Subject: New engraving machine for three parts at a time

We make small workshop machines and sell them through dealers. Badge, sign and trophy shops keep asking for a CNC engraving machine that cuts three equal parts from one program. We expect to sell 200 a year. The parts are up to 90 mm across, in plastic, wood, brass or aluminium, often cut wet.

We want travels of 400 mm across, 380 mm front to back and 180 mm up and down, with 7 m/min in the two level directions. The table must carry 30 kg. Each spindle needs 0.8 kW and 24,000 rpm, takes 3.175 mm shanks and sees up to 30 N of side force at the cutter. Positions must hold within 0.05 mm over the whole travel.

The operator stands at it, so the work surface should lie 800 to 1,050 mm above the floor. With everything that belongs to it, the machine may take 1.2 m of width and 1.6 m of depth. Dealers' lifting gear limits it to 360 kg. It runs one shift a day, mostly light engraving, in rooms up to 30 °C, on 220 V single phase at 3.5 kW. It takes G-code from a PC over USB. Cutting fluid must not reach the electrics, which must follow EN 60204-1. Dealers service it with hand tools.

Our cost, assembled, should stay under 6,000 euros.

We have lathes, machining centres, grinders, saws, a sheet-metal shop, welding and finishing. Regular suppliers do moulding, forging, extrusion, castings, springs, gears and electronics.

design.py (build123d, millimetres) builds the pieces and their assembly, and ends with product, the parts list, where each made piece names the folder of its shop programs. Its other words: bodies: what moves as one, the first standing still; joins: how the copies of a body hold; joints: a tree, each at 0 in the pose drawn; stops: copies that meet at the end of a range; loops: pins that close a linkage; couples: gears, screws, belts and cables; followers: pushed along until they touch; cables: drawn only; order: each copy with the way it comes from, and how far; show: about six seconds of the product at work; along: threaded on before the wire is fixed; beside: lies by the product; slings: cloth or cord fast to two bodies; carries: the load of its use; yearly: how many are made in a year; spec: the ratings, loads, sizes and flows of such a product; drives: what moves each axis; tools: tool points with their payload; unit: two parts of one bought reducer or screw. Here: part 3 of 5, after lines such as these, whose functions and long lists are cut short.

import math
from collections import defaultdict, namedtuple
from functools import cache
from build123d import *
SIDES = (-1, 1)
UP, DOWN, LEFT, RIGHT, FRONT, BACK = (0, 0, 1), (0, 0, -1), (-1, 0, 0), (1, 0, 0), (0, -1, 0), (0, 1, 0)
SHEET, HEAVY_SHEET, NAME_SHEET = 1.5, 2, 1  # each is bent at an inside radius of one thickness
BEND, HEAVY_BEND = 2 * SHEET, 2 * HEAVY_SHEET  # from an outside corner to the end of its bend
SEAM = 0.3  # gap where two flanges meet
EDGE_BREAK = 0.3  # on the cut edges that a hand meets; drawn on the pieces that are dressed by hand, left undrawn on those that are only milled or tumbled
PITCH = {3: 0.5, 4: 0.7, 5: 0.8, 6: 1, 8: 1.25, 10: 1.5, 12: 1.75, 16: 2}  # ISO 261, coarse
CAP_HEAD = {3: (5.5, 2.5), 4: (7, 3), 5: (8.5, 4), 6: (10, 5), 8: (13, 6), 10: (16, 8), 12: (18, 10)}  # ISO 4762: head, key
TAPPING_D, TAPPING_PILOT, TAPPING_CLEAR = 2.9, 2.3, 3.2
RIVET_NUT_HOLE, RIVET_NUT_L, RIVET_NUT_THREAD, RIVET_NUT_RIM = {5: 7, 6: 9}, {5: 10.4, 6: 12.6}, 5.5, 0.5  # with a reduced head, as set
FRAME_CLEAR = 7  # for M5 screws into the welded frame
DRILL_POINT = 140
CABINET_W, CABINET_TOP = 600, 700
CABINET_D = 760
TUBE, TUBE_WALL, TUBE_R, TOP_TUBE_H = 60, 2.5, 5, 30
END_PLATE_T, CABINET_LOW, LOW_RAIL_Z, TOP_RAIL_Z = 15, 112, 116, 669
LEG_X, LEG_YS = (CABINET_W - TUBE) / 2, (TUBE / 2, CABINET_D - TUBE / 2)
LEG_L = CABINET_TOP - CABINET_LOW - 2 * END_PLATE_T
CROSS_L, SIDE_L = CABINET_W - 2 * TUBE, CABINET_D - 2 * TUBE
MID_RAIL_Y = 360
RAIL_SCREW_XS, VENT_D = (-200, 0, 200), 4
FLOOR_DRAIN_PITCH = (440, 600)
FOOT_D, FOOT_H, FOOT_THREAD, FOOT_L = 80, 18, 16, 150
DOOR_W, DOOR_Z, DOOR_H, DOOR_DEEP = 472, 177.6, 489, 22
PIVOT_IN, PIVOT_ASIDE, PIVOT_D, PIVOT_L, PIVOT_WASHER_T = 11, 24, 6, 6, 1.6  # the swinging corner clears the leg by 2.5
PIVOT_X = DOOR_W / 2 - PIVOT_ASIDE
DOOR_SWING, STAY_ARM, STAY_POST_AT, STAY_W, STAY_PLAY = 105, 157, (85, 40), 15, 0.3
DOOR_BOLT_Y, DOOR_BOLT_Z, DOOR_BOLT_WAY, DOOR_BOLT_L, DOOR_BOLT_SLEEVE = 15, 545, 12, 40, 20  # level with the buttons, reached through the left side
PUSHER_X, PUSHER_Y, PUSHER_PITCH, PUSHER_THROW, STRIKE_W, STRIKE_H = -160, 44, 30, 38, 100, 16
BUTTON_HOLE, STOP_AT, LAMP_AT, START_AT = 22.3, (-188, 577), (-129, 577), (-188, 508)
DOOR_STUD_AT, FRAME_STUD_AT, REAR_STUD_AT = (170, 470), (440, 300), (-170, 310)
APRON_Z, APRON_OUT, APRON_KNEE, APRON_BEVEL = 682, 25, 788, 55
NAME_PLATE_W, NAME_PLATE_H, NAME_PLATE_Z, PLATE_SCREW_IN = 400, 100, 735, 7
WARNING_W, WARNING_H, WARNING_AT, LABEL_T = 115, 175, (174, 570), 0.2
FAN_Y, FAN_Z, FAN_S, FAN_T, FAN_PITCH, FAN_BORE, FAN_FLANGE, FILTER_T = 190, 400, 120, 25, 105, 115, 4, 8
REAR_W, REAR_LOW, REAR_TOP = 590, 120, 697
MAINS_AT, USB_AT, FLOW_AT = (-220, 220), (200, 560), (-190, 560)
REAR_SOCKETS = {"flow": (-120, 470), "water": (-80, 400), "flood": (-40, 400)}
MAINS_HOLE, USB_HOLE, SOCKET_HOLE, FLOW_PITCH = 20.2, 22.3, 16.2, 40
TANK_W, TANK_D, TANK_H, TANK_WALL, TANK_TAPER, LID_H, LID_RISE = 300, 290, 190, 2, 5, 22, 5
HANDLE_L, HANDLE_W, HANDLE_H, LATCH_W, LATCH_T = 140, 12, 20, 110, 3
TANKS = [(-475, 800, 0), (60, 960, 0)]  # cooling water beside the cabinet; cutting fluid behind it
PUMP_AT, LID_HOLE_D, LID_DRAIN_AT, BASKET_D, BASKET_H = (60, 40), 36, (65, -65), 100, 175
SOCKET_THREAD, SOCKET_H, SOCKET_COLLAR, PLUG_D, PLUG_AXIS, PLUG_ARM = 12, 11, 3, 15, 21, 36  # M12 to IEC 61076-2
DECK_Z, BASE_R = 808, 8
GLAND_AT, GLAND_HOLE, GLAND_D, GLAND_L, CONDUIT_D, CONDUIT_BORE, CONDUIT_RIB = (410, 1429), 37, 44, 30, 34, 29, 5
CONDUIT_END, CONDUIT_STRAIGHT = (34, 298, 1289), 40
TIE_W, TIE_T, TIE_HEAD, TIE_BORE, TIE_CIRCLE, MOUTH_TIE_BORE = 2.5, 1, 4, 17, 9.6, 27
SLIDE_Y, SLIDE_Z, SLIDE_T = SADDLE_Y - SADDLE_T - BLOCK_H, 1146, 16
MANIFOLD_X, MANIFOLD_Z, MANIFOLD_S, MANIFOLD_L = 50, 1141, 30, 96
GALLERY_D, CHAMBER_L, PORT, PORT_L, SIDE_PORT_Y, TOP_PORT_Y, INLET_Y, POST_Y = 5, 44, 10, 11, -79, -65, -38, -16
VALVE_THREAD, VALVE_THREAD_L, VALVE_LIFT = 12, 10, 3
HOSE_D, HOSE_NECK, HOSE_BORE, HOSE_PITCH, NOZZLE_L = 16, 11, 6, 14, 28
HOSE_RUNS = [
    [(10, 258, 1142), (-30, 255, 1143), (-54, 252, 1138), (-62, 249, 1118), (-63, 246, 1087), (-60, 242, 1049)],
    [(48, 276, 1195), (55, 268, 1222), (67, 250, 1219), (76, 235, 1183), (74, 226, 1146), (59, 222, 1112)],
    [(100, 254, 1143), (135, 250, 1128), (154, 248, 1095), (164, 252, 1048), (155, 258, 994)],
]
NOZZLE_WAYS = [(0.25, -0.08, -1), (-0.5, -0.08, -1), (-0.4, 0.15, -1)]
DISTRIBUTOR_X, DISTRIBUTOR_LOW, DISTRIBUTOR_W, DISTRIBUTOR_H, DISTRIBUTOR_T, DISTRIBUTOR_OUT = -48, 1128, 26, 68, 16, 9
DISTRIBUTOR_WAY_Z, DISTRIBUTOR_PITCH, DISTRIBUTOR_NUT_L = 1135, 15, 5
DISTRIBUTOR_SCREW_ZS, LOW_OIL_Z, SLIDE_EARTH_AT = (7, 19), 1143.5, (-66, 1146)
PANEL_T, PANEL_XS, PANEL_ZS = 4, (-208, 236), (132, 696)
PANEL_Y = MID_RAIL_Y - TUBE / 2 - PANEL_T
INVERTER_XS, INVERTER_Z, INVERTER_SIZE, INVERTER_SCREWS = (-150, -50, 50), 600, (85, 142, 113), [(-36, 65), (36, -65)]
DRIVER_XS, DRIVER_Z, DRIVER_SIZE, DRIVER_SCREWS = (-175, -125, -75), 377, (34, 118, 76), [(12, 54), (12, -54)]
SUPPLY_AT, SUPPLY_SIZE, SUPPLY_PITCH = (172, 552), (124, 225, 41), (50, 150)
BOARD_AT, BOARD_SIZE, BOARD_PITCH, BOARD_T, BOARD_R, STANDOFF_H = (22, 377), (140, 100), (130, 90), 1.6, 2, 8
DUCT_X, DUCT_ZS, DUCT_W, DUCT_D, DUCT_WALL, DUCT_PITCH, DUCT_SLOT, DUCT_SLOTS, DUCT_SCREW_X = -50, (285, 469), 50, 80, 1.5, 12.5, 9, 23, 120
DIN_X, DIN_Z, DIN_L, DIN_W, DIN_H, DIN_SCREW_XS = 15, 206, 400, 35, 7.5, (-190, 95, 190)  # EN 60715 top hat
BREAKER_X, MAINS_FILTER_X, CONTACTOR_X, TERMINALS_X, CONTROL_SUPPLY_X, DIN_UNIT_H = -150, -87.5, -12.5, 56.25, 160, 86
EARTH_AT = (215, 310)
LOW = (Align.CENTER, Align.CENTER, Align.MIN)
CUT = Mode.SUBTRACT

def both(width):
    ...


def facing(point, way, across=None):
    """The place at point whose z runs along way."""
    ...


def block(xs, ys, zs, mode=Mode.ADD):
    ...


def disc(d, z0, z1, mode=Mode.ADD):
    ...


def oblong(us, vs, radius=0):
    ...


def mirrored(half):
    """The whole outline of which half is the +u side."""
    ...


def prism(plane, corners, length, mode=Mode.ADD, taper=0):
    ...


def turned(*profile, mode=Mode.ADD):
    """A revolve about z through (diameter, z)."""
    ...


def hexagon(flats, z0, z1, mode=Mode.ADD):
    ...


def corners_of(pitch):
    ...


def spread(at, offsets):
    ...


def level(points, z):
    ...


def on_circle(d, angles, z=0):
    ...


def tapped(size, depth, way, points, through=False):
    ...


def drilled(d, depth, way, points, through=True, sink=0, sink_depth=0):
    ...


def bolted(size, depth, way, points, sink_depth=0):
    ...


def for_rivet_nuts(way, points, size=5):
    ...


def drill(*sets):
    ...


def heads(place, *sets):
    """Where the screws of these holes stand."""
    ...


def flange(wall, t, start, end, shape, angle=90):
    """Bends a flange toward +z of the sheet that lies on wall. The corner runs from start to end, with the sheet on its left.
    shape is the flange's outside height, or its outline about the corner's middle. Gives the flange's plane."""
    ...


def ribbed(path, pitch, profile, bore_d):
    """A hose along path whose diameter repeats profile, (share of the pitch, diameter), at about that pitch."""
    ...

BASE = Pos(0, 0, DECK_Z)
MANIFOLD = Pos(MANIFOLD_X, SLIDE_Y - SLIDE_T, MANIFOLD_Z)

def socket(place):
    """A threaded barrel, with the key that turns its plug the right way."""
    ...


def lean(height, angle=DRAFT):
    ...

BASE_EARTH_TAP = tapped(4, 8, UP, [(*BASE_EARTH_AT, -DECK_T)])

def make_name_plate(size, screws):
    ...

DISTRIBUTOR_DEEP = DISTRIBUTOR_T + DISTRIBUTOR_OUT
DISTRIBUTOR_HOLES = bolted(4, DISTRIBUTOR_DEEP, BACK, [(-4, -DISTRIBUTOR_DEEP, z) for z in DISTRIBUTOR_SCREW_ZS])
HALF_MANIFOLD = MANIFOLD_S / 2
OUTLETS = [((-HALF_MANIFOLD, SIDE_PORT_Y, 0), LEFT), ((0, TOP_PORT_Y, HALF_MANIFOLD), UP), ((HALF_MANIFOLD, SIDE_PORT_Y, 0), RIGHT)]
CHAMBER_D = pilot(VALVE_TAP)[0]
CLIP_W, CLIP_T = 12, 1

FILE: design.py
POST_AT = (MANIFOLD * Pos(0, POST_Y, HALF_MANIFOLD)).position
POST_L = CONDUIT_END[2] - CONDUIT_D / 2 - CLIP_T - POST_AT.Z


def make_conduit_clip():
    """A P-clip about x; its tab lies under the conduit, toward +y."""
    tab, low = POST_AT.Y - CONDUIT_END[1], -CONDUIT_D / 2 - CLIP_T
    with BuildPart() as clip:
        with Locations(facing((0, 0, 0), RIGHT)):
            disc(CONDUIT_D + 2 * CLIP_T, *both(CLIP_W))
        block(both(CLIP_W), (2, tab + 6), (low, low + 2 * CLIP_T))
        with Locations(facing((0, 0, 0), RIGHT)):
            disc(CONDUIT_D, *both(CLIP_W), CUT)
        drill(bolted(5, 2 * CLIP_T, UP, [(0, tab, low)]))
    return clip.part


def make_cable_tie(bore):
    """Drawn tight about z, its tail cut off."""
    with BuildPart() as tie:
        disc(bore + 2 * TIE_T, *both(TIE_W))
        block((bore / 2, bore / 2 + TIE_HEAD), both(TIE_HEAD), both(TIE_HEAD))
        disc(bore, *both(TIE_HEAD), CUT)
    return tie.part


def make_standoff(flats, length, stud, socket):
    """stud and socket: thread and length."""
    with BuildPart() as post:
        hexagon(flats, 0, length)
        disc(stud[0], -stud[1], 0)
        disc(socket[0], length - socket[1], length, CUT)
    return post.part


DISTRIBUTOR_MIDDLE, DISTRIBUTOR_INLET_H = -DISTRIBUTOR_OUT - DISTRIBUTOR_T / 2, 14
DISTRIBUTOR_WAYS = [facing((s * DISTRIBUTOR_W / 2, DISTRIBUTOR_MIDDLE, DISTRIBUTOR_WAY_Z - DISTRIBUTOR_LOW + DISTRIBUTOR_PITCH * k), (s, 0, 0))
                    for s, k in ((1, 0), (1, 1), (1, 2), (1, 3), (-1, 2))]


def make_distributor():
    with BuildPart() as body:
        prism(Plane.YZ.offset(-DISTRIBUTOR_W / 2), [(0, 0), (0, 26), (-DISTRIBUTOR_OUT, 26), (-DISTRIBUTOR_OUT, DISTRIBUTOR_H), (-DISTRIBUTOR_DEEP, DISTRIBUTOR_H), (-DISTRIBUTOR_DEEP, 0)], DISTRIBUTOR_W)
        with Locations(*DISTRIBUTOR_WAYS):
            disc(9, 0, DISTRIBUTOR_NUT_L)
        with Locations((0, DISTRIBUTOR_MIDDLE, DISTRIBUTOR_H)):
            disc(9, 0, DISTRIBUTOR_INLET_H)
        drill(DISTRIBUTOR_HOLES)
    return body.part


VALVE = MANIFOLD * facing((0, -MANIFOLD_L, 0), FRONT)
NEEDLE_D, BONNET_H, SEAT_Z = 6, 6, -CHAMBER_L - (CHAMBER_D - GALLERY_D) / 2 / math.tan(math.radians(DRILL_POINT / 2))


def make_valve_bonnet():
    with BuildPart() as bonnet:
        hexagon(17, 0, BONNET_H)
        disc(VALVE_THREAD, -VALVE_THREAD_L, 0)
        disc(NEEDLE_D, -VALVE_THREAD_L, BONNET_H, CUT)
    return bonnet.part


def make_valve_needle():
    """Drawn open: screwed in by VALVE_LIFT, its cone meets the gallery's rim."""
    seat, knob = SEAT_Z + VALVE_LIFT, BONNET_H + VALVE_LIFT + 1
    with BuildPart() as needle:
        turned((0, seat - 2), (GALLERY_D - 4, seat - 2), (NEEDLE_D, seat + (NEEDLE_D - GALLERY_D) / 2), (NEEDLE_D, knob), (18, knob), (16, knob + 7), (0, knob + 7))
        prism(Plane.XY.offset(knob), oblong(both(6), both(24), 2.5), 13)
    return needle.part


SPIGOT_H, INLET_H = 6, 18


def make_hose_spigot(height):
    with BuildPart() as spigot:
        hexagon(14, 0, SPIGOT_H)
        disc(PORT, 2.5 - PORT_L, height)
        disc(HOSE_BORE, -PORT_L, height, CUT)
    return spigot.part


@cache
def hose_path(k):
    at, way = OUTLETS[k]
    return Edge.make_spline([(MANIFOLD * Pos(at)).position + Vector(way) * SPIGOT_H, *map(Vector, HOSE_RUNS[k])], [Vector(way), Vector(NOZZLE_WAYS[k]).normalized()])


def make_coolant_hose(k):
    """Ball-and-socket segments from the spigot, where its origin lies."""
    path = hose_path(k).moved(Pos(-(hose_path(k) @ 0)))
    with BuildPart() as hose:
        add(ribbed(path, HOSE_PITCH, [(0, HOSE_NECK + 2), (0.15, HOSE_D), (0.45, HOSE_D), (0.85, HOSE_NECK)], HOSE_BORE))
    return hose.part


def make_nozzle():
    with BuildPart() as nozzle:
        turned((HOSE_BORE, 0), (HOSE_NECK + 2, 0), (HOSE_D, 2), (HOSE_D, 8), (HOSE_NECK + 1, 12), (7, NOZZLE_L), (3, NOZZLE_L))
    return nozzle.part


# ================================================================ cabinet
def tube(length, height):
    """A length of hollow section along x, standing on z = 0."""
    ends, wall = Plane.YZ.offset(-length / 2), TUBE_WALL
    prism(ends, oblong(both(TUBE), (0, height), TUBE_R), length)
    prism(ends, oblong(both(TUBE - 2 * wall), (wall, height - wall), TUBE_R - wall), length, CUT)


def make_leg():
    with BuildPart() as leg:
        tube(LEG_L, TUBE)
    return leg.part


BOLT_ON_LEG = (DOOR_BOLT_Z - (CABINET_LOW + CABINET_TOP) / 2, TUBE / 2 - DOOR_BOLT_Y)
LOCK_LEG_HOLES = [for_rivet_nuts(DOWN, [(*BOLT_ON_LEG, TUBE)]), for_rivet_nuts(UP, [(*BOLT_ON_LEG, 0)], 6)]  # the outer nut guides the key and keeps the bolt in


def make_lock_leg():
    with BuildPart() as leg:
        tube(LEG_L, TUBE)
        drill(*LOCK_LEG_HOLES)
    return leg.part


LOW_FACE_HOLES, TOP_FACE_HOLES = (for_rivet_nuts(FRONT, [(x, TUBE / 2, height / 2) for x in RAIL_SCREW_XS]) for height in (TUBE, TOP_TUBE_H))
SILL_HOLES = for_rivet_nuts(DOWN, [(x, y - TUBE / 2, TUBE) for x, y in ((PIVOT_X, PIVOT_IN), STAY_POST_AT, *[(PUSHER_X + u, PUSHER_Y) for u in both(PUSHER_PITCH)])])
LINTEL_HOLES = for_rivet_nuts(UP, [(PIVOT_X, PIVOT_IN - TUBE / 2, 0)])
LOW_CROSS_HOLES, TOP_CROSS_HOLES = [LOW_FACE_HOLES, SILL_HOLES], [TOP_FACE_HOLES, LINTEL_HOLES]
SIDE_VENT = drilled(VENT_D, TUBE_WALL, UP, [(0, 0, 0)])


def make_rail_tube(length, height, *holes):
    with BuildPart() as rail:
        tube(length, height)
        chamfer([e for end in rail.faces().filter_by(Axis.X) for e in end.outer_wire().edges()], EDGE_BREAK)
        drill(*holes)
    return rail.part


def make_low_cross_rail():
    return make_rail_tube(CROSS_L, TUBE, *LOW_CROSS_HOLES)


def make_top_cross_rail():
    return make_rail_tube(CROSS_L, TOP_TUBE_H, *TOP_CROSS_HOLES)


def make_low_side_rail():
    return make_rail_tube(SIDE_L, TUBE, SIDE_VENT)


def make_top_side_rail():
    return make_rail_tube(SIDE_L, TOP_TUBE_H, SIDE_VENT)


FOOT_TAP, TOP_TAP = (tapped(size, END_PLATE_T, DOWN, [(0, 0, END_PLATE_T)], True) for size in (FOOT_THREAD, 12))


def make_leg_plate(thread):
    with BuildPart() as plate:
        prism(Plane.XY, oblong(both(TUBE), both(TUBE), TUBE_R), END_PLATE_T)
        drill(thread)
    return plate.part


def make_foot_plate():
    return make_leg_plate(FOOT_TAP)


def make_top_plate():
    return make_leg_plate(TOP_TAP)


def make_foot():
    with BuildPart() as foot:
        turned((0, 0), (FOOT_D - 2, 0), (FOOT_D, 1), (FOOT_D, FOOT_H - 5), (FOOT_D - 6, FOOT_H - 2), (28, FOOT_H), (FOOT_THREAD, FOOT_H), (FOOT_THREAD, FOOT_L - 1), (FOOT_THREAD - 2, FOOT_L), (0, FOOT_L))
        hexagon(22, FOOT_H, FOOT_H + 8)
    return foot.part


SIDE_PANELS = [facing((x, 0, LOW_RAIL_Z), RIGHT, BACK) for x in (-CABINET_W / 2 - SHEET, CABINET_W / 2)]
BEVEL_Y = (DECK_Z - APRON_KNEE) * math.tan(math.radians(APRON_BEVEL)) - APRON_OUT
FAN_SCREWS = [(u, v) for u in both(FAN_PITCH) for v in both(FAN_PITCH)]


def make_side_panel():
    """Its nose closes the apron's end."""
    shape = [(TUBE_R, LOW_RAIL_Z), (CABINET_D - TUBE_R, LOW_RAIL_Z), (CABINET_D - TUBE_R, DECK_Z, 2), (BEVEL_Y, DECK_Z), (-APRON_OUT, APRON_KNEE, BEND), (-APRON_OUT, APRON_Z, BEND), (TUBE_R, APRON_Z)]
    with BuildPart() as panel:
        prism(Plane.XY, [(c[0], c[1] - LOW_RAIL_Z, *c[2:]) for c in shape], SHEET)
        drill(drilled(FAN_BORE, SHEET, UP, [(FAN_Y, FAN_Z - LOW_RAIL_Z, 0)]), bolted(4, SHEET, UP, [(FAN_Y + u, FAN_Z - LOW_RAIL_Z + v, 0) for u, v in FAN_SCREWS]),
              drilled(DOOR_BOLT_WAY, SHEET, UP, [(DOOR_BOLT_Y, DOOR_BOLT_Z - LOW_RAIL_Z, 0)]))
    return panel.part


FLOOR_DRAINS = bolted(4, SHEET, UP, spread((0, CABINET_D / 2), corners_of(FLOOR_DRAIN_PITCH)))


def make_floor_panel():
    """Its four holes drain the cabinet's wash before coating."""
    x, leg, y, edge = CABINET_W / 2 - 12, CROSS_L / 2 - 1, TUBE + 1, 12
    with BuildPart() as panel:
        prism(Plane.XY, mirrored([(leg, edge), (leg, y, 1), (x, y), (x, CABINET_D - y), (leg, CABINET_D - y, 1), (leg, CABINET_D - edge)]), SHEET)
        drill(FLOOR_DRAINS)
    return panel.part


REAR = facing((0, CABINET_D + SHEET, 0), FRONT, RIGHT)  # x and height as on the machine; z from its outside inward
RAIL_SCREW_ZS = (LOW_RAIL_Z + TUBE / 2, TOP_RAIL_Z + TOP_TUBE_H / 2)
REAR_HOLES = drilled(FRAME_CLEAR, SHEET, UP, [(x, z, 0) for z in RAIL_SCREW_ZS for x in RAIL_SCREW_XS])
FLOW_HOLES = drilled(TAPPING_CLEAR, SHEET, DOWN, [(FLOW_AT[0] + u, FLOW_AT[1], SHEET) for u in both(FLOW_PITCH)])

def make_rear_panel():
    with BuildPart() as panel:
        prism(Plane.XY, oblong(both(REAR_W), (REAR_LOW, REAR_TOP), 3), SHEET)
        drill(REAR_HOLES, FLOW_HOLES, drilled(MAINS_HOLE, SHEET, UP, [(*MAINS_AT, 0)]), drilled(USB_HOLE, SHEET, UP, [(*USB_AT, 0)]),
              drilled(SOCKET_HOLE, SHEET, UP, level(REAR_SOCKETS.values(), 0)))
    return panel.part


APRON = facing((0, -APRON_OUT, APRON_Z), BACK, LEFT)  # built face down: y runs up the front
NAME_SCREWS = [(u, v) for u in (PLATE_SCREW_IN - NAME_PLATE_W / 2, 0, NAME_PLATE_W / 2 - PLATE_SCREW_IN) for v in both(NAME_PLATE_H - 2 * PLATE_SCREW_IN)]


def make_apron():
    x, knee, bevel = CABINET_W / 2, APRON_KNEE - APRON_Z, math.radians(APRON_BEVEL)
    with BuildPart() as apron:
        prism(Plane.XY, oblong((-x, x), (BEND, knee - BEND * math.tan(bevel / 2))), SHEET)
        flange(Plane.XY, SHEET, (-x, 0), (x, 0), APRON_OUT)
        flange(Plane.XY, SHEET, (x, knee), (-x, knee), (APRON_OUT + 1.5) / math.sin(bevel), APRON_BEVEL)
        drill(drilled(TAPPING_PILOT, SHEET, UP, [(u, NAME_PLATE_Z - APRON_Z + v, 0) for u, v in NAME_SCREWS]))
    return apron.part


def make_maker_plate():
    return make_name_plate((NAME_PLATE_W, NAME_PLATE_H), NAME_SCREWS)


DOOR = facing((0, 0, DOOR_Z), BACK, LEFT)  # built face down: y runs up the door, x toward the machine's left


def make_door():
    x = DOOR_W / 2
    side = oblong(both(DOOR_H - 2 * (SHEET + SEAM)), (BEND, DOOR_DEEP))
    lip = [-PUSHER_X + v for v in both(STRIKE_W)]
    with BuildPart() as door:
        prism(Plane.XY, oblong((BEND - x, x - BEND), (BEND, DOOR_H - BEND)), SHEET)
        low = flange(Plane.XY, SHEET, (BEND - x, 0), (x - BEND, 0), oblong(both(DOOR_W - 2 * BEND), (BEND, DOOR_DEEP - BEND)))
        flange(Plane.XY, SHEET, (x - BEND, DOOR_H), (BEND - x, DOOR_H), DOOR_DEEP - BEND)
        flange(Plane.XY, SHEET, (x, BEND), (x, DOOR_H - BEND), side)
        flange(Plane.XY, SHEET, (-x, DOOR_H - BEND), (-x, BEND), side)
        flange(low, SHEET, (-lip[0], DOOR_DEEP), (-lip[1], DOOR_DEEP), STRIKE_H)  # the pusher's strike
        drill(drilled(BUTTON_HOLE, SHEET, UP, [(-u, z - DOOR_Z, 0) for u, z in (STOP_AT, LAMP_AT, START_AT)]),
              drilled(PIVOT_D + 0.3, DOOR_H, BACK, [(-PIVOT_X, 0, PIVOT_IN)]), drilled(FRAME_CLEAR, SHEET, LEFT, [(x, DOOR_BOLT_Z - DOOR_Z, DOOR_BOLT_Y)]))
    return door.part


def stay_span(swing):
    """From the pin on the door to the post on the sill."""
    return Vector(STAY_POST_AT) - Vector(PIVOT_X, PIVOT_IN) + Vector(STAY_ARM, 0).rotate(Axis.Z, swing)


STAY_PIN = Pos(PIVOT_X - STAY_ARM, PIVOT_IN, DOOR_Z + SHEET)
STAY = STAY_PIN * Rot(0, 0, math.degrees(math.atan2(stay_span(0).Y, stay_span(0).X)))


def make_door_stay():
    """The end of its slot stops the open door."""
    near, far = stay_span(0).length - 3, stay_span(DOOR_SWING).length - STAY_PLAY / 2
    with BuildPart() as stay:
        with BuildSketch() as bar:
            SlotCenterPoint(((far + 3) / 2, 0), (0, 0), STAY_W)
            SlotCenterPoint(((near + far) / 2, 0), (far, 0), PIVOT_D + STAY_PLAY, mode=CUT)
            Circle((PIVOT_D + STAY_PLAY) / 2, mode=CUT)
        extrude(bar.sketch, HEAVY_SHEET)
    return stay.part


# ---------------------------------------------------------------- bought pieces of the cabinet
def make_rivet_nut(size):
    # As set, but without the collar that folds behind the wall
    d, length, neck = RIVET_NUT_HOLE[size], RIVET_NUT_L[size], RIVET_NUT_THREAD - RIVET_NUT_L[size]
    with BuildPart() as nut:
        turned((size + 0.6, 0), (d + 2 * RIVET_NUT_RIM, 0), (d, -RIVET_NUT_RIM), (d, 0.4 - length), (d - 0.8, -length), (size, -length), (size, neck), (size + 0.6, neck))
    return nut.part


STAY_GROOVE_Z, E_CLIP_BORE, E_CLIP_T, PIVOT_THREAD_L = HEAVY_SHEET + STAY_PLAY, 5, 0.7, 9.5


def make_stay_pin():
    top = STAY_GROOVE_Z + E_CLIP_T + 0.04
    with BuildPart() as pin:
        turned((0, 0), (PIVOT_D, 0), (PIVOT_D, STAY_GROOVE_Z), (E_CLIP_BORE, STAY_GROOVE_Z), (E_CLIP_BORE, top), (PIVOT_D, top), (PIVOT_D, top + 1.2), (PIVOT_D - 0.6, top + 1.5), (0, top + 1.5))
    return pin.part


def make_e_clip():
    with BuildPart() as clip:
        disc(11, 0, E_CLIP_T)
        disc(E_CLIP_BORE, 0, E_CLIP_T, CUT)
        block((0, 11), both(4.2), (0, E_CLIP_T), CUT)
        with Locations(*on_circle(E_CLIP_BORE, (115, 245))):
            disc(3.6, 0, E_CLIP_T, CUT)
    return clip.part


def make_pivot_screw():
    with BuildPart() as screw:
        turned((0, -PIVOT_THREAD_L), (5, -PIVOT_THREAD_L), (5, 0), (PIVOT_D, 0), (PIVOT_D, PIVOT_L), (10, PIVOT_L), (10, PIVOT_L + 4.5), (0, PIVOT_L + 4.5))
        hexagon(3, PIVOT_L + 2, PIVOT_L + 4.5, CUT)
    return screw.part


PUSHER = Pos(PUSHER_X, PUSHER_Y, LOW_RAIL_Z + TUBE)
PUSHER_HOLES = bolted(5, 3, DOWN, [(u, 0, 3) for u in both(PUSHER_PITCH)])
PUSHER_L, PLUNGER_D, PLUNGER = 80, 6.5, facing((0, DOOR_DEEP - PUSHER_Y, 9), FRONT)


def make_door_pusher():
    """Its nose is the shut door's stop."""
    nose = DOOR_DEEP - PUSHER_Y
    with BuildPart() as holder:
        prism(Plane.XY, oblong(both(46), both(14), 4), 3)
        block(both(14), (nose, nose + PUSHER_L), (0, 15))
        with Locations(PLUNGER):
            disc(PLUNGER_D + 0.2, 2 - PUSHER_L, 0, CUT)
        drill(PUSHER_HOLES)
    return holder.part


def make_pusher_plunger():
    with BuildPart() as plunger:
        disc(PLUNGER_D, -PUSHER_THROW - 14, 0)
        fillet(plunger.edges().group_by(Axis.Z)[-1], 2)
    return plunger.part


BUTTON_BARREL, BUTTON_BEZEL, BUTTON_BEZEL_H, BUTTON_DEEP, BUTTON_TRAVEL = 22, 29.5, 11, 48, 4
STOP, LAMP, START, WARNING = (facing((x, 0, z), FRONT, RIGHT) for x, z in (STOP_AT, LAMP_AT, START_AT, WARNING_AT))


def make_button_barrel():
    with BuildPart() as barrel:
        turned((0, -14), (BUTTON_BARREL, -14), (BUTTON_BARREL, 0), (BUTTON_BEZEL, 0), (BUTTON_BEZEL, BUTTON_BEZEL_H - 2), (BUTTON_BEZEL - 3, BUTTON_BEZEL_H), (BUTTON_BARREL + 0.2, BUTTON_BEZEL_H),
               (BUTTON_BARREL + 0.2, 1), (0, 1))
    return barrel.part


def make_button_contacts():
    with BuildPart() as contacts:
        prism(Plane.XY.offset(-14), oblong(both(30), both(30), 2), -8)
        for s in SIDES:
            block((s * 0.2, s * 10), both(38), (-22, -BUTTON_DEEP))
    return contacts.part


def make_stop_mushroom():
    with BuildPart() as head:
        turned((0, 1 + BUTTON_TRAVEL), (BUTTON_BARREL, 1 + BUTTON_TRAVEL), (BUTTON_BARREL, 17), (40, 17), (40, 30), (0, 30))
        fillet(head.edges().group_by(Axis.Z)[-1], 6)
    return head.part


def make_start_cap():
    with BuildPart() as cap:
        disc(BUTTON_BARREL, 1 + BUTTON_TRAVEL, BUTTON_BEZEL_H + 1)
        fillet(cap.edges().group_by(Axis.Z)[-1], 0.8)
    return cap.part


def make_power_lamp():
    with BuildPart() as lamp:
        turned((0, -BUTTON_DEEP), (20, -BUTTON_DEEP), (20, -14), (BUTTON_BARREL, -14), (BUTTON_BARREL, 0), (29, 0), (28, 18), (0, 18))
        fillet(lamp.edges().group_by(Axis.Z)[-1], 4)
    return lamp.part


FANS = [facing((s * (CABINET_W / 2 + SHEET), FAN_Y, FAN_Z), (s, 0, 0), BACK) for s in SIDES]  # z outward from the panel's outside
FAN_HUB = 42


def make_fan_filter():
    with BuildPart() as guard:
        prism(Plane.XY, oblong(both(FAN_S + 4), both(FAN_S + 4), 6), FILTER_T)
        with GridLocations(1, 10, 1, 11):
            Box(92, 7.5, FILTER_T, align=LOW, mode=CUT)
        drill(drilled(4.3, FILTER_T, DOWN, [(u, v, FILTER_T) for u, v in FAN_SCREWS]))
    return guard.part


def make_fan_frame():
    with BuildPart() as frame:
        for z in (0, FAN_FLANGE - FAN_T):
            prism(Plane.XY.offset(z), oblong(both(FAN_S), both(FAN_S), 6), -FAN_FLANGE)
        disc(FAN_S - 1, -FAN_T, 0)
        disc(FAN_BORE, -FAN_T, 0, CUT)
        for d in (100, 81, 62):  # finger guard
            disc(d, -FAN_T, 2 - FAN_T)
            disc(d - 4, -FAN_T, 2 - FAN_T, CUT)
        disc(FAN_HUB, -FAN_T, 3 - FAN_T)
        with PolarLocations(0.1, 2, angular_range=180):
            block(both(4), both(FAN_BORE + 2), (-FAN_T, 3 - FAN_T))
        disc(3, -FAN_T, -4)
        drill(drilled(4.3, FAN_FLANGE, DOWN, [(u, v, 0) for u, v in FAN_SCREWS]), drilled(9, FAN_FLANGE, UP, [(u, v, -FAN_T) for u, v in FAN_SCREWS]))
    return frame.part


def make_fan_rotor():
    with BuildPart() as rotor:
        disc(FAN_HUB, 3.3 - FAN_T, -1)
        with PolarLocations(FAN_BORE / 4 + 7, 7):
            with Locations(Pos(0, 0, -11) * Rot(35, 0, 0)):
                Box(38, 24, 1.5)
        disc(3.1, -FAN_T, -3.8, CUT)
    return rotor.part


def make_grommet(hole, bore_d):
    """On a sheet from z = 0 to SHEET."""
    with BuildPart() as grommet:
        turned((bore_d, -2), (hole + 4, -2), (hole + 4, 0), (hole, 0), (hole, SHEET), (hole + 4, SHEET), (hole + 4, SHEET + 2), (bore_d, SHEET + 2))
    return grommet.part


CORD_D, TRUNK_D = 12, 8  # 3 x 4 mm2, and the pair of 4 mm2 wires from breaker to terminals


def make_cord_gland(cord):
    with BuildPart() as gland:
        turned((cord, 9), (20, 9), (20, 0), (24, 0), (24, -20), (18, -27), (cord, -27))
        hexagon(25, -6, 0)
        disc(cord, -6, 0, CUT)
    return gland.part


PANEL_SOCKET_THREAD, PANEL_SOCKET_TAIL = 16, 15


def make_panel_socket():
    """Its flange lies on the panel at z = 0."""
    with BuildPart() as shell:
        hexagon(19, 0, SOCKET_COLLAR)
        disc(PANEL_SOCKET_THREAD, -PANEL_SOCKET_TAIL, 0)
        socket(Location())
    return shell.part


def make_usb_socket():
    with BuildPart() as socket:
        turned((0, 24), (22, 24), (22, 0), (28, 0), (27, -3), (0, -3))
        block(both(8.5), both(7.8), (-3, 6), CUT)  # USB type B
    return socket.part


FLOW_L, FLOW_OUT = 90, 18
HOSE_BARB = 7  # for 8 x 6 tube


def make_flow_switch():
    with BuildPart() as switch:
        block(both(FLOW_PITCH + 12), both(14), (0, 9))
        block(both(26), both(44), (0, FLOW_OUT + 13))
        with Locations(facing((0, 0, FLOW_OUT), BACK)):
            disc(HOSE_BARB, *both(FLOW_L))
            disc(5, *both(FLOW_L), CUT)
        drill(drilled(TAPPING_PILOT, 9, UP, [(u, 0, 0) for u in both(FLOW_PITCH)]))
    return switch.part


def make_tank():
    base, rim = (TANK_W - 2 * lean(TANK_H, TANK_TAPER), TANK_D - 2 * lean(TANK_H, TANK_TAPER)), TANK_H - 4
    with BuildPart() as tank:
        prism(Plane.XY, oblong(*map(both, base), 20), TANK_H, taper=-TANK_TAPER)
        prism(Plane.XY.offset(rim), oblong(both(TANK_W + 10), both(TANK_D + 10), 40), TANK_H - rim)
        prism(Plane.XY.offset(TANK_WALL), oblong(*[both(v - 2 * TANK_WALL) for v in base], 20 - TANK_WALL), TANK_H, CUT, -TANK_TAPER)
    return tank.part


def make_tank_lid():
    with BuildPart() as lid:
        prism(Plane.XY.offset(TANK_WALL), oblong(both(TANK_W + 15), both(TANK_D + 15), 42), -LID_H)
        prism(Plane.XY, oblong(both(TANK_W + 11), both(TANK_D + 11), 40), -LID_H, CUT)
        prism(Plane.XY.offset(TANK_WALL), oblong(both(TANK_W - 30), both(TANK_D - 30), 30), LID_RISE, taper=30)
        prism(Plane.XY, oblong(both(TANK_W - 34), both(TANK_D - 34), 28), LID_RISE, CUT, 30)
        drill(drilled(LID_HOLE_D, 10, UP, [(*at, 0) for at in (PUMP_AT, LID_DRAIN_AT)]))
    return lid.part


def make_tank_handle():
    outer, inner = HANDLE_L / 2, HANDLE_L / 2 - 6
    with BuildPart() as handle:
        prism(Plane.XZ.offset(-HANDLE_W / 2), mirrored([(outer, 0), (outer, HANDLE_H, 15)]), HANDLE_W)
        prism(Plane.XZ.offset(-HANDLE_W / 2), mirrored([(inner, 0), (inner, HANDLE_H - 5, 10)]), HANDLE_W, CUT)
    return handle.part


def make_tank_latch():
    """Round the lid's skirt at its +x end."""
    # The lug that it catches on the box isn't drawn
    x, top, low, t = (TANK_W + 15) / 2, TANK_WALL, TANK_WALL - LID_H, LATCH_T
    with BuildPart() as latch:
        prism(Plane.XZ.offset(-LATCH_W / 2), [(x - 8, top), (x, top), (x, low), (x - 2, low), (x - 2, low - t), (x + t, low - t, 2), (x + t, top + t, 4), (x - 8, top + t)], LATCH_W)
    return latch.part


PUMP_H, PUMP_SPOUT = 110, 24


def make_tank_pump():
    with BuildPart() as pump:
        prism(Plane.XY, oblong((-134, 26), both(90), 12), PUMP_H)
        fillet(pump.edges().group_by(Axis.Z)[-1], 10)
        disc(HOSE_BARB, PUMP_H - 1, PUMP_H + PUMP_SPOUT)
        disc(5, 20, PUMP_H + PUMP_SPOUT, CUT)
        with Locations(facing((0, 0, 25), RIGHT)):
            disc(24, 0, 30, CUT)
    return pump.part


def make_chip_basket():
    # Its 0.3 mm mesh is drawn as open windows
    with BuildPart() as basket:
        turned((0, 0), (BASKET_D, 0), (BASKET_D, BASKET_H), (BASKET_D - 2, BASKET_H), (BASKET_D - 2, 1), (0, 1))
        with Locations((0, 0, 15), (0, 0, BASKET_H / 2 + 3)), PolarLocations(BASKET_D / 2, 8):
            Box(20, 30, BASKET_H / 2 - 20, align=LOW, mode=CUT)
    return basket.part


# ================================================================ electrical plate
PANEL = facing((0, PANEL_Y, 0), FRONT, RIGHT)  # x and height as on the machine; z out of its face
INVERTER_POINTS = [p for x in INVERTER_XS for p in spread((x, INVERTER_Z), INVERTER_SCREWS)]
DRIVER_POINTS = [p for x in DRIVER_XS for p in spread((x, DRIVER_Z), DRIVER_SCREWS)]
DUCT_POINTS = [(DUCT_X + s * DUCT_SCREW_X, z, 0) for z in DUCT_ZS for s in SIDES]
DIN_POINTS = [(DIN_X + x, DIN_Z, 0) for x in DIN_SCREW_XS]
BOARD_POINTS = spread(BOARD_AT, corners_of(BOARD_PITCH))
PANEL_TAPS = [tapped(4, PANEL_T, DOWN, [*INVERTER_POINTS, *DRIVER_POINTS, *DUCT_POINTS, *DIN_POINTS, (*EARTH_AT, 0)], True), tapped(3, PANEL_T, DOWN, BOARD_POINTS, True)]
PANEL_HOLES = drilled(FRAME_CLEAR, PANEL_T, DOWN, [(x, z, 0) for z in RAIL_SCREW_ZS for x in RAIL_SCREW_XS])
SUPPLY_HOLES = bolted(4, PANEL_T, UP, [(x, z, -PANEL_T) for x, z, _ in spread(SUPPLY_AT, corners_of(SUPPLY_PITCH))])
FOOT_T = 3  # of the units' fixing lugs


def make_electrical_plate():
    with BuildPart() as plate:
        prism(Plane.XY, oblong(PANEL_XS, PANEL_ZS, 4), -PANEL_T)
        drill(*PANEL_TAPS, PANEL_HOLES, SUPPLY_HOLES)
    return plate.part


def make_inverter():
    w, h, d = INVERTER_SIZE
    with BuildPart() as case:
        prism(Plane.XY, oblong(both(w), both(h), 3), d)
        with Locations(*[(u + math.copysign(2, u), v + math.copysign(2, v), FOOT_T) for u, v in INVERTER_SCREWS]):
            Box(15, 15, d, align=LOW, mode=CUT)
        block(both(w - 30), (-10, h / 2 - 16), (d, d + 6))  # keypad
        block(both(w - 42), (h / 2 - 40, h / 2 - 22), (d + 5, d + 6), CUT)
        with Locations(*[(s * w / 2, 6 * k, d / 2) for s in SIDES for k in range(-6, 7)]):
            Box(3, 3, 50, mode=CUT)  # vents
        drill(bolted(4, FOOT_T, UP, spread((0, 0), INVERTER_SCREWS)))
    return case.part


DRIVER_BODY = DRIVER_SIZE[1] - 22


def make_driver():
    w, h, d = DRIVER_SIZE
    with BuildPart() as case:
        block(both(w), both(h), (0, FOOT_T))
        block(both(w), both(DRIVER_BODY), (0, d))
        with Locations(*[(-w / 2, 0, 10 + 8 * k) for k in range(8)]):
            Box(12, DRIVER_BODY, 5, mode=CUT)  # fins
        drill(bolted(4, FOOT_T, UP, spread((0, 0), DRIVER_SCREWS)))
    return case.part


DRIVER_PLUG_L = 9


def make_driver_plug():
    with BuildPart() as plug:
        block(both(14), (0, DRIVER_PLUG_L), (10, DRIVER_SIZE[2] - 2))
        with Locations(*[facing((7, DRIVER_PLUG_L / 2, 15 + 6 * k), RIGHT) for k in range(10)]):
            disc(3.5, -2, 0, CUT)
    return plug.part


SUPPLY_TAPS = tapped(4, 5, UP, spread((0, 0), corners_of(SUPPLY_PITCH)), True)
SUPPLY_STEP = 17


def make_motor_supply():
    w, h, d = SUPPLY_SIZE
    with BuildPart() as case:
        block(both(w), (SUPPLY_STEP - h / 2, h / 2), (0, d))
        block(both(w), both(h), (0, 8))
        block(both(90), (-h / 2, 0), (0, 24))  # terminals
        with Locations((0, h / 4, d - 2)):
            disc(60, 0, 2, CUT)  # fan
        with Locations(*[(0, -8 * k, d) for k in range(1, 9)]):
            Box(90, 4, 2, mode=CUT)
        drill(SUPPLY_TAPS)
    return case.part


def make_control_board():
    with BuildPart() as board:
        prism(Plane.XY, oblong(*map(both, BOARD_SIZE), BOARD_R), BOARD_T)
        drill(drilled(3.2, BOARD_T, UP, spread((0, 0), corners_of(BOARD_PITCH))))
    return board.part


def make_wire_duct():
    length = DUCT_SLOTS * DUCT_PITCH + 2
    with BuildPart() as duct:
        block(both(length), both(DUCT_W), (0, DUCT_D))
        block(both(length), both(DUCT_W - 2 * DUCT_WALL), (DUCT_WALL, DUCT_D), CUT)
        with Locations((0, 0, 4)), GridLocations(DUCT_PITCH, 1, DUCT_SLOTS, 1):
            Box(DUCT_SLOT, DUCT_W, DUCT_D, align=LOW, mode=CUT)
        drill(bolted(4, DUCT_WALL, UP, [(x, 0, 0) for x in both(2 * DUCT_SCREW_X)]))
    return duct.part


def make_din_rail():
    hat = mirrored([(13.5, 0), (13.5, DIN_H - 1), (DIN_W / 2, DIN_H - 1), (DIN_W / 2, DIN_H), (12.5, DIN_H), (12.5, 1)])
    with BuildPart() as rail:
        prism(Plane.YZ.offset(-DIN_L / 2), hat, DIN_L)
        drill(bolted(4, 1, UP, [(x, 0, 0) for x in DIN_SCREW_XS]))
    return rail.part


def make_din_unit(width, shoulder, nose, ways):
    """A case that snaps on the top-hat rail, with a row of terminal screws above and below."""
    half, hook = DIN_UNIT_H / 2, DIN_W / 2 - 0.6
    side = mirrored([(DIN_W / 2, DIN_H), (DIN_W / 2, DIN_H - 1), (hook, DIN_H - 1), (DIN_W / 2 + 0.4, 3), (half, 3), (half, shoulder), (22, shoulder), (22, nose)])
    with BuildPart() as unit:
        prism(Plane.YZ.offset(-width / 2), side, width)
        with Locations((0, 0, shoulder)), GridLocations(width / ways, DIN_UNIT_H - 20, ways, 2):
            disc(min(7, width / ways - 2), -4, 0, CUT)
    return unit.part


def make_breaker():
    case = make_din_unit(36, 56, 72, 2)
    with BuildPart() as breaker:
        add(case)
        block(both(32), (0, 8), (72, 82))  # handle
    return breaker.part


EARTH_TAG_L, EARTH_TAG_T = 18, 0.8


def make_earth_tag():
    with BuildPart() as tag:
        disc(8, 0, EARTH_TAG_T)
        block(both(4), (0, -EARTH_TAG_L), (0, EARTH_TAG_T))
        block(both(4), (-8, -EARTH_TAG_L), (0, 4))
        disc(4.3, 0, EARTH_TAG_T, CUT)
    return tag.part


TOOTHED_T = 0.5


def make_toothed_washer():
    with BuildPart() as washer:
        disc(8, 0, TOOTHED_T)
        disc(4.3, 0, TOOTHED_T, CUT)
        with PolarLocations(4, 8):
            Box(2, 1, TOOTHED_T, align=LOW, mode=CUT)
    return washer.part


STUD_FLANGE_T, STUD_L = 1, 10
PLATE_EARTH, BASE_EARTH, REAR_EARTH = PANEL * Pos(EARTH_AT), BASE * facing(BASE_EARTH_TAP.points[0], DOWN, LEFT), REAR * Pos(*REAR_STUD_AT, SHEET)
DOOR_EARTH, FRAME_EARTH = facing((DOOR_STUD_AT[0], SHEET, DOOR_STUD_AT[1]), BACK, LEFT), facing((-CABINET_W / 2, *FRAME_STUD_AT), RIGHT, BACK)
SLIDE_EARTH = facing((SLIDE_EARTH_AT[0], SLIDE_Y - SLIDE_T, SLIDE_EARTH_AT[1]), FRONT, LEFT)


def make_earth_stud():
    with BuildPart() as stud:
        turned((0, 0), (7, 0), (7, STUD_FLANGE_T), (4, STUD_FLANGE_T), (4, STUD_L), (0, STUD_L))
    return stud.part


# ================================================================ standard fasteners
def make_cap_screw(d, length):
    head, key = CAP_HEAD[d]
    tip = min(0.12 * d, 0.6)
    with BuildPart() as screw:
        turned((0, -length), (d - 2 * tip, -length), (d, tip - length), (d, 0), (head, 0), (head, 0.9 * d), (0.9 * head, d), (0, d))
        hexagon(key, 0.45 * d, d, CUT)
    return screw.part


def make_button_screw(d, length):
    head, high, tip = 1.9 * d, 0.55 * d, 0.12 * d
    with BuildPart() as screw:
        turned((0, -length), (d - 2 * tip, -length), (d, tip - length), (d, 0), (head, 0), (head, 0.15 * high), (0.9 * head, 0.4 * high), (0.68 * head, 0.8 * high), (0.42 * head, high), (0, high))
        hexagon(0.62 * d, 0.4 * high, high, CUT)
    return screw.part


def make_tapping_screw(length):
    with BuildPart() as screw:
        turned((0, -length), (0.6, -length), (TAPPING_D, 2.3 - length), (TAPPING_D, 0), (5.5, 0), (5.5, 1.4), (3.6, 2.4), (0, 2.4))
        block(both(3), both(0.6), (1.2, 2.4), CUT)
        block(both(0.6), both(3), (1.2, 2.4), CUT)
    return screw.part


def make_dowel(d, length):
    with BuildPart() as pin:
        disc(d, 0, length)
        chamfer(pin.edges().filter_by(GeomType.CIRCLE), d / 10)
    return pin.part


def make_hex_nut(d, flats, height):
    with BuildPart() as nut:
        hexagon(flats, 0, height)
        edge = 0.1 * height
        turned((d, 0), (flats, 0), (1.16 * flats, edge), (1.16 * flats, height - edge), (flats, height), (d, height), mode=Mode.INTERSECT)
    return nut.part


def make_nylon_nut():
    steel = make_hex_nut(*SMALL_NUT)
    d, _, height = SMALL_NUT
    with BuildPart() as nut:
        add(steel)
        turned((d, height), (6.6, height), (6.6, 4.4), (5.6, 5), (d, 5))
    return nut.part


# ================================================================ every copy, in the order in which it goes in
places, bodies, joins = defaultdict(list), defaultdict(list), []


def put(name, body, *spots):
    """Notes where copies of a piece stand and what they move with; gives their names."""
    copies = [f"{name}-{len(places[name]) + k + 1}" for k in range(len(spots))]
    places[name] += spots
    bodies[body] += copies
    return copies


def way_of(place, way=UP):
    return [round(v, 4) + 0.0 for v in (place * Pos(way)).position - place.position]


def step(copies, way=None, travel=0):
    return {"put": copies, "from": list(way), "travel": travel} if way else {"put": copies}


def fit(name, body, spots, travel, way=UP):
    """Steps for copies that come along their own axis, one step for each direction."""
    ways = defaultdict(list)
    for spot, copy in zip(spots, put(name, body, *spots)):
        ways[tuple(way_of(spot, way))].append(copy)
    return [step(copies, along, travel) for along, copies in ways.items()]


def group(name, steps, way, travel):
    return [{"group": name, "steps": steps}, step([f"@{name}"], way, travel)]


def from_above(steps, *moves):
    """The same steps inside the cabinet, whose top is still open: moves lead from the last of their own to where the way up is free."""
    return [{"put": s["put"], "path": [[v * s["travel"] for v in s["from"]], *map(list, moves), [0, 0, CABINET_TOP]]} if "from" in s else s for s in steps]


def join(kind, copies, *others):
    joins.extend([a, b, kind] for a in copies for b in others)
    return copies


def screw_on(place, points, z):
    return [place * Pos(p[0], p[1], z) for p in points]


def rivet_nut_steps(host, spots, name="Rivet nut"):
    steps = fit(name, "frame", spots, 14)
    join("crimp", [copy for s in steps for copy in s["put"]], host)
    return steps


def earth_steps(body, place, host=None):
    """A ring terminal and a toothed washer, on a stud welded to host, or else under a screw."""
    stud = [step(join("weld", put("Earth stud", body, place), host), way_of(place), 30)] if host else []
    at = lambda z: [place * Pos(0, 0, z + (STUD_FLANGE_T if host else 0))]
    return [*stud, *fit("Earth tag", body, at(0), 30), *fit("Toothed washer", body, at(EARTH_TAG_T), 30), *fit("Nut M4" if host else "Button screw M4x8", body, at(EARTH_TAG_T + TOOTHED_T), 30)]


def cabinet_steps():
    """The welded frame, its panels and its feet."""
    corners = [(s * LEG_X, y) for y in LEG_YS for s in SIDES]
    posts = [facing((x - TUBE / 2, y, (CABINET_LOW + CABINET_TOP) / 2), RIGHT, UP) for x, y in corners]
    legs = put("Lock leg", "frame", posts[0]) + put("Leg", "frame", *posts[1:])
    foot_plates = put("Foot plate", "frame", *[Pos(x, y, CABINET_LOW) for x, y in corners])
    top_plates = put("Top plate", "frame", *[Pos(x, y, CABINET_TOP - END_PLATE_T) for x, y in corners])
    low_cross, top_cross = (put(name, "frame", Pos(0, LEG_YS[0], z), Pos(0, LEG_YS[1], z), Pos(0, MID_RAIL_Y, z) * Rot(0, 0, 180))
                            for name, z in (("Low cross rail", LOW_RAIL_Z), ("Top cross rail", TOP_RAIL_Z)))
    low_side, top_side = (put(name, "frame", *[Pos(s * LEG_X, CABINET_D / 2, z) * Rot(0, 0, 90) for s in SIDES])
                          for name, z in (("Low side rail", LOW_RAIL_Z), ("Top side rail", TOP_RAIL_Z)))
    for k, leg in enumerate(legs):
        join("weld", [foot_plates[k], top_plates[k], low_cross[k // 2], top_cross[k // 2], low_side[k % 2], top_side[k % 2]], leg)
    join("weld", low_cross[2:], *low_side)
    join("weld", top_cross[2:], *top_side)
    floor = join("weld", put("Floor panel", "frame", Pos(0, 0, LOW_RAIL_Z - SHEET)), *low_cross, *low_side)
    sides = put("Side panel", "frame", *SIDE_PANELS)
    for k, panel in enumerate(sides):
        join("weld", [panel], *legs[k::2])
    apron = join("weld", put("Apron", "frame", APRON), *sides)
    nuts = rivet_nut_steps(legs[0], heads(posts[0], LOCK_LEG_HOLES[0]))
    for name, face, front in (("Low cross rail", LOW_FACE_HOLES, SILL_HOLES), ("Top cross rail", TOP_FACE_HOLES, LINTEL_HOLES)):
        for k, holes in enumerate((front, face, face)):
            nuts += rivet_nut_steps(f"{name}-{k + 1}", heads(places[name][k], holes))
    return [step(legs[:1]), step(low_cross[:1] + top_cross[:1], RIGHT, 20), step(legs[1:2], RIGHT, 20), step(low_side + top_side, BACK, 20), step(legs[2:], BACK, 20),
            step(low_cross[1:2] + top_cross[1:2], BACK, 80), step(top_cross[2:], UP, 50), step(low_cross[2:], DOWN, 80), step(foot_plates, DOWN, 30), step(top_plates, UP, 30),
            step(floor, DOWN, 20), step(sides[:1], LEFT, 20), step(sides[1:], RIGHT, 20), step(apron, FRONT, 50),
            *from_above(earth_steps("frame", FRAME_EARTH, sides[0]), (60, 0, 0)), *nuts,
            *group("feet", [step(put("Foot", "frame", *[Pos(x, y, 0) for x, y in corners])), step(put("Foot nut", "frame", *[Pos(x, y, CABINET_LOW - FOOT_NUT[2]) for x, y in corners]), UP, 60)], DOWN, 60)]


def electrics_steps():
    """The plate is fitted out on the bench, and lowered in before the base goes on."""
    at = lambda x, z: PANEL * Pos(x, z)
    steps = [step(put("Electrical plate", "frame", PANEL)), *fit("Inverter", "frame", [at(x, INVERTER_Z) for x in INVERTER_XS], 20)]
    for x in DRIVER_XS:
        plugs = [at(x, DRIVER_Z) * Rot(0, 0, turn) * Pos(0, DRIVER_BODY / 2) for turn in (0, 180)]
        steps.append(step(put("Driver", "frame", at(x, DRIVER_Z)) + put("Driver plug", "frame", *plugs), FRONT, 130))
    steps += [*fit("Motor supply", "frame", [at(*SUPPLY_AT)], 130), *fit("Button screw M4x8, thread lock", "frame", heads(PANEL, SUPPLY_HOLES), 10),
              *fit("Wire duct", "frame", [at(DUCT_X, z) for z in DUCT_ZS], 130), *fit("DIN rail", "frame", [at(DIN_X, DIN_Z)], 130), *earth_steps("frame", PLATE_EARTH),
              *fit("Toothed washer", "frame", screw_on(PANEL, INVERTER_POINTS, FOOT_T), 130), *fit("Button screw M4x8", "frame", screw_on(PANEL, INVERTER_POINTS, FOOT_T + TOOTHED_T), 130),
              *fit("Button screw M4x8, thread lock", "frame", screw_on(PANEL, DRIVER_POINTS, FOOT_T), 130),
              *fit("Button screw M4x6, thread lock", "frame", screw_on(PANEL, DUCT_POINTS, DUCT_WALL) + screw_on(PANEL, DIN_POINTS, 1), 130),
              *fit("Board standoff", "frame", screw_on(PANEL, BOARD_POINTS, 0), 130), *fit("Control board", "frame", [at(*BOARD_AT) * Pos(0, 0, STANDOFF_H)], 130),
              *fit("Button screw M3x6, thread lock", "frame", screw_on(PANEL, BOARD_POINTS, STANDOFF_H + BOARD_T), 130)]
    for name, x in (("Breaker", BREAKER_X), ("Mains filter", MAINS_FILTER_X), ("Contactor", CONTACTOR_X), ("Terminals", TERMINALS_X), ("Control supply", CONTROL_SUPPLY_X)):
        steps.append(step(join("snap", put(name, "frame", at(x, DIN_Z)), "DIN rail-1"), FRONT, 130))
    return from_above([*group("electrics", steps, FRONT, 15), *fit("Button screw M5x16, thread lock", "frame", heads(PANEL, PANEL_HOLES), 150)])


def ventilation_steps():
    inside = FANS[0] * Pos(0, 0, -SHEET)
    nuts = [spot * Rot(180, 0, 0) for spot in screw_on(inside, FAN_SCREWS, -FAN_FLANGE) + screw_on(FANS[1], FAN_SCREWS, -SHEET)]
    return [*fit("Fan filter", "frame", FANS, 20), *fit("Button screw M4x20", "frame", screw_on(FANS[0], FAN_SCREWS, FILTER_T), 30),
            *fit("Button screw M4x16", "frame", screw_on(FANS[1], FAN_SCREWS, FILTER_T), 30),
            *from_above([step(put("Fan frame", "frame", inside) + put("Fan rotor", "fan", inside), RIGHT, 80), *fit("Nylon nut M4", "frame", nuts, 80)])]


def tank_steps(k):
    tank = Pos(TANKS[k])
    top = tank * Pos(0, 0, TANK_H)
    fittings = put("Tank handle", "frame", top * Pos(0, 0, TANK_WALL + LID_RISE)) + put("Tank latch", "frame", top, top * Rot(0, 0, 180))
    inside = put("Pump", "frame", tank * Pos(*PUMP_AT, TANK_WALL)) + (put("Chip basket", "frame", tank * Pos(*LID_DRAIN_AT, TANK_WALL)) if k else [])
    return [step(put("Tank", "frame", tank)), step(join("rests", inside, f"Tank-{k + 1}"), UP, TANK_H),
            step(join("rests", put("Tank lid", "frame", top), f"Tank-{k + 1}") + fittings, UP, 30)]


FLOW = facing((FLOW_AT[0], CABINET_D + SHEET, FLOW_AT[1]), BACK, LEFT)
REAR_PLUGS = {name: facing((x, CABINET_D + SHEET, z), BACK, DOWN) for name, (x, z) in REAR_SOCKETS.items()}


def rear_steps():
    """All that is wet stays outside the panel."""
    outside, inside = (lambda at, z=z: REAR * Pos(*at, z) for z in (0, SHEET))
    steps = [step(put("Rear panel", "frame", REAR)), *earth_steps("frame", REAR_EARTH, "Rear panel-1"), *fit("Cord gland", "frame", [outside(MAINS_AT)], 20, DOWN),
             *fit("Cord gland nut", "frame", [inside(MAINS_AT)], 20), *fit("USB socket", "frame", [outside(USB_AT)], 40, DOWN), *fit("USB socket nut", "frame", [inside(USB_AT)], 40),
             *fit("Panel socket", "frame", list(REAR_PLUGS.values()), 20), *fit("Panel socket nut", "frame", [inside(at) for at in REAR_SOCKETS.values()], 20),
             *fit("Flow switch", "frame", [FLOW], 40), *fit("Tapping screw 2.9x9.5", "frame", heads(REAR, FLOW_HOLES), 15)]
    return [*group("rear panel", steps, BACK, 60), *fit("Button screw M5x12, thread lock", "frame", heads(REAR, REAR_HOLES), 20), *fit("Signal plug", "frame", list(REAR_PLUGS.values()), 20)]


STAY_POST, DOOR_BOLT = Pos(*STAY_POST_AT, LOW_RAIL_Z + TUBE), facing((-CROSS_L / 2 - RIVET_NUT_L[5] - DOOR_BOLT_SLEEVE, DOOR_BOLT_Y, DOOR_BOLT_Z), LEFT)
DOOR_BOLT_TURN = round(360 * (TUBE - sum(RIVET_NUT_L.values()) - DOOR_BOLT_SLEEVE - 5) / PITCH[5])  # until its head meets the guide nut, with all its thread still in


def door_steps():
    low, high = Pos(PIVOT_X, PIVOT_IN, LOW_RAIL_Z + TUBE), facing((PIVOT_X, PIVOT_IN, TOP_RAIL_Z), DOWN)
    pin, clip = join("weld", put("Stay pin", "door", STAY_PIN), "Door-1"), put("E-clip", "door", STAY_PIN * Pos(0, 0, STAY_GROOVE_Z) * Rot(0, 0, -90))
    steps = [step(put("Door", "door", DOOR)), step(pin, BACK, 30), *earth_steps("door", DOOR_EARTH, "Door-1"),
             {"put": put("Door stay", "stay", STAY), "path": [[0, 0, 10], [0, 40, 0]]}, step(join("snap", clip, *pin), BACK, 30),
             step(put("Stop barrel", "door", STOP) + put("Stop mushroom", "stop button", STOP), FRONT, 30), step(put("Start barrel", "door", START) + put("Start cap", "start button", START), FRONT, 30),
             *fit("Power lamp", "door", [LAMP], 60), *fit("Button nut", "door", [at * Pos(0, 0, -SHEET - BUTTON_NUT[2]) for at in (STOP, START, LAMP)], 60, DOWN),
             *fit("Stop contacts", "door", [STOP], 30, DOWN), *fit("Start contacts", "door", [START], 30, DOWN),
             step(join("glue", put("Warning label", "door", WARNING), "Door-1"), FRONT, 40)]
    bolt = [step(put(f"Screw M5x{DOOR_BOLT_L}", "door bolt", DOOR_BOLT)), *fit("Bolt sleeve", "door bolt", [DOOR_BOLT * Pos(0, 0, -DOOR_BOLT_SLEEVE)], DOOR_BOLT_L, DOWN)]
    return [step(put("Door pusher", "frame", PUSHER) + put("Pusher plunger", "pusher", PUSHER * PLUNGER), UP, 30),
            *fit("Button screw M5x16, thread lock", "frame", heads(PUSHER, PUSHER_HOLES), 25), *fit("Pivot washer", "frame", [low, STAY_POST], 20),
            {"group": "door", "steps": steps}, {"put": ["@door"], "path": [[0, -2 * DOOR_DEEP, 0], [-DOOR_DEEP, 0, 0], [0, -260, 0]]},
            *from_above(fit("Pivot screw, thread lock", "frame", [STAY_POST, low, high], 35), (0, 120, 0)), *group("door bolt", bolt, LEFT, 80),
            *rivet_nut_steps("Lock leg-1", heads(places["Lock leg"][0], LOCK_LEG_HOLES[1]), "Guide nut")]
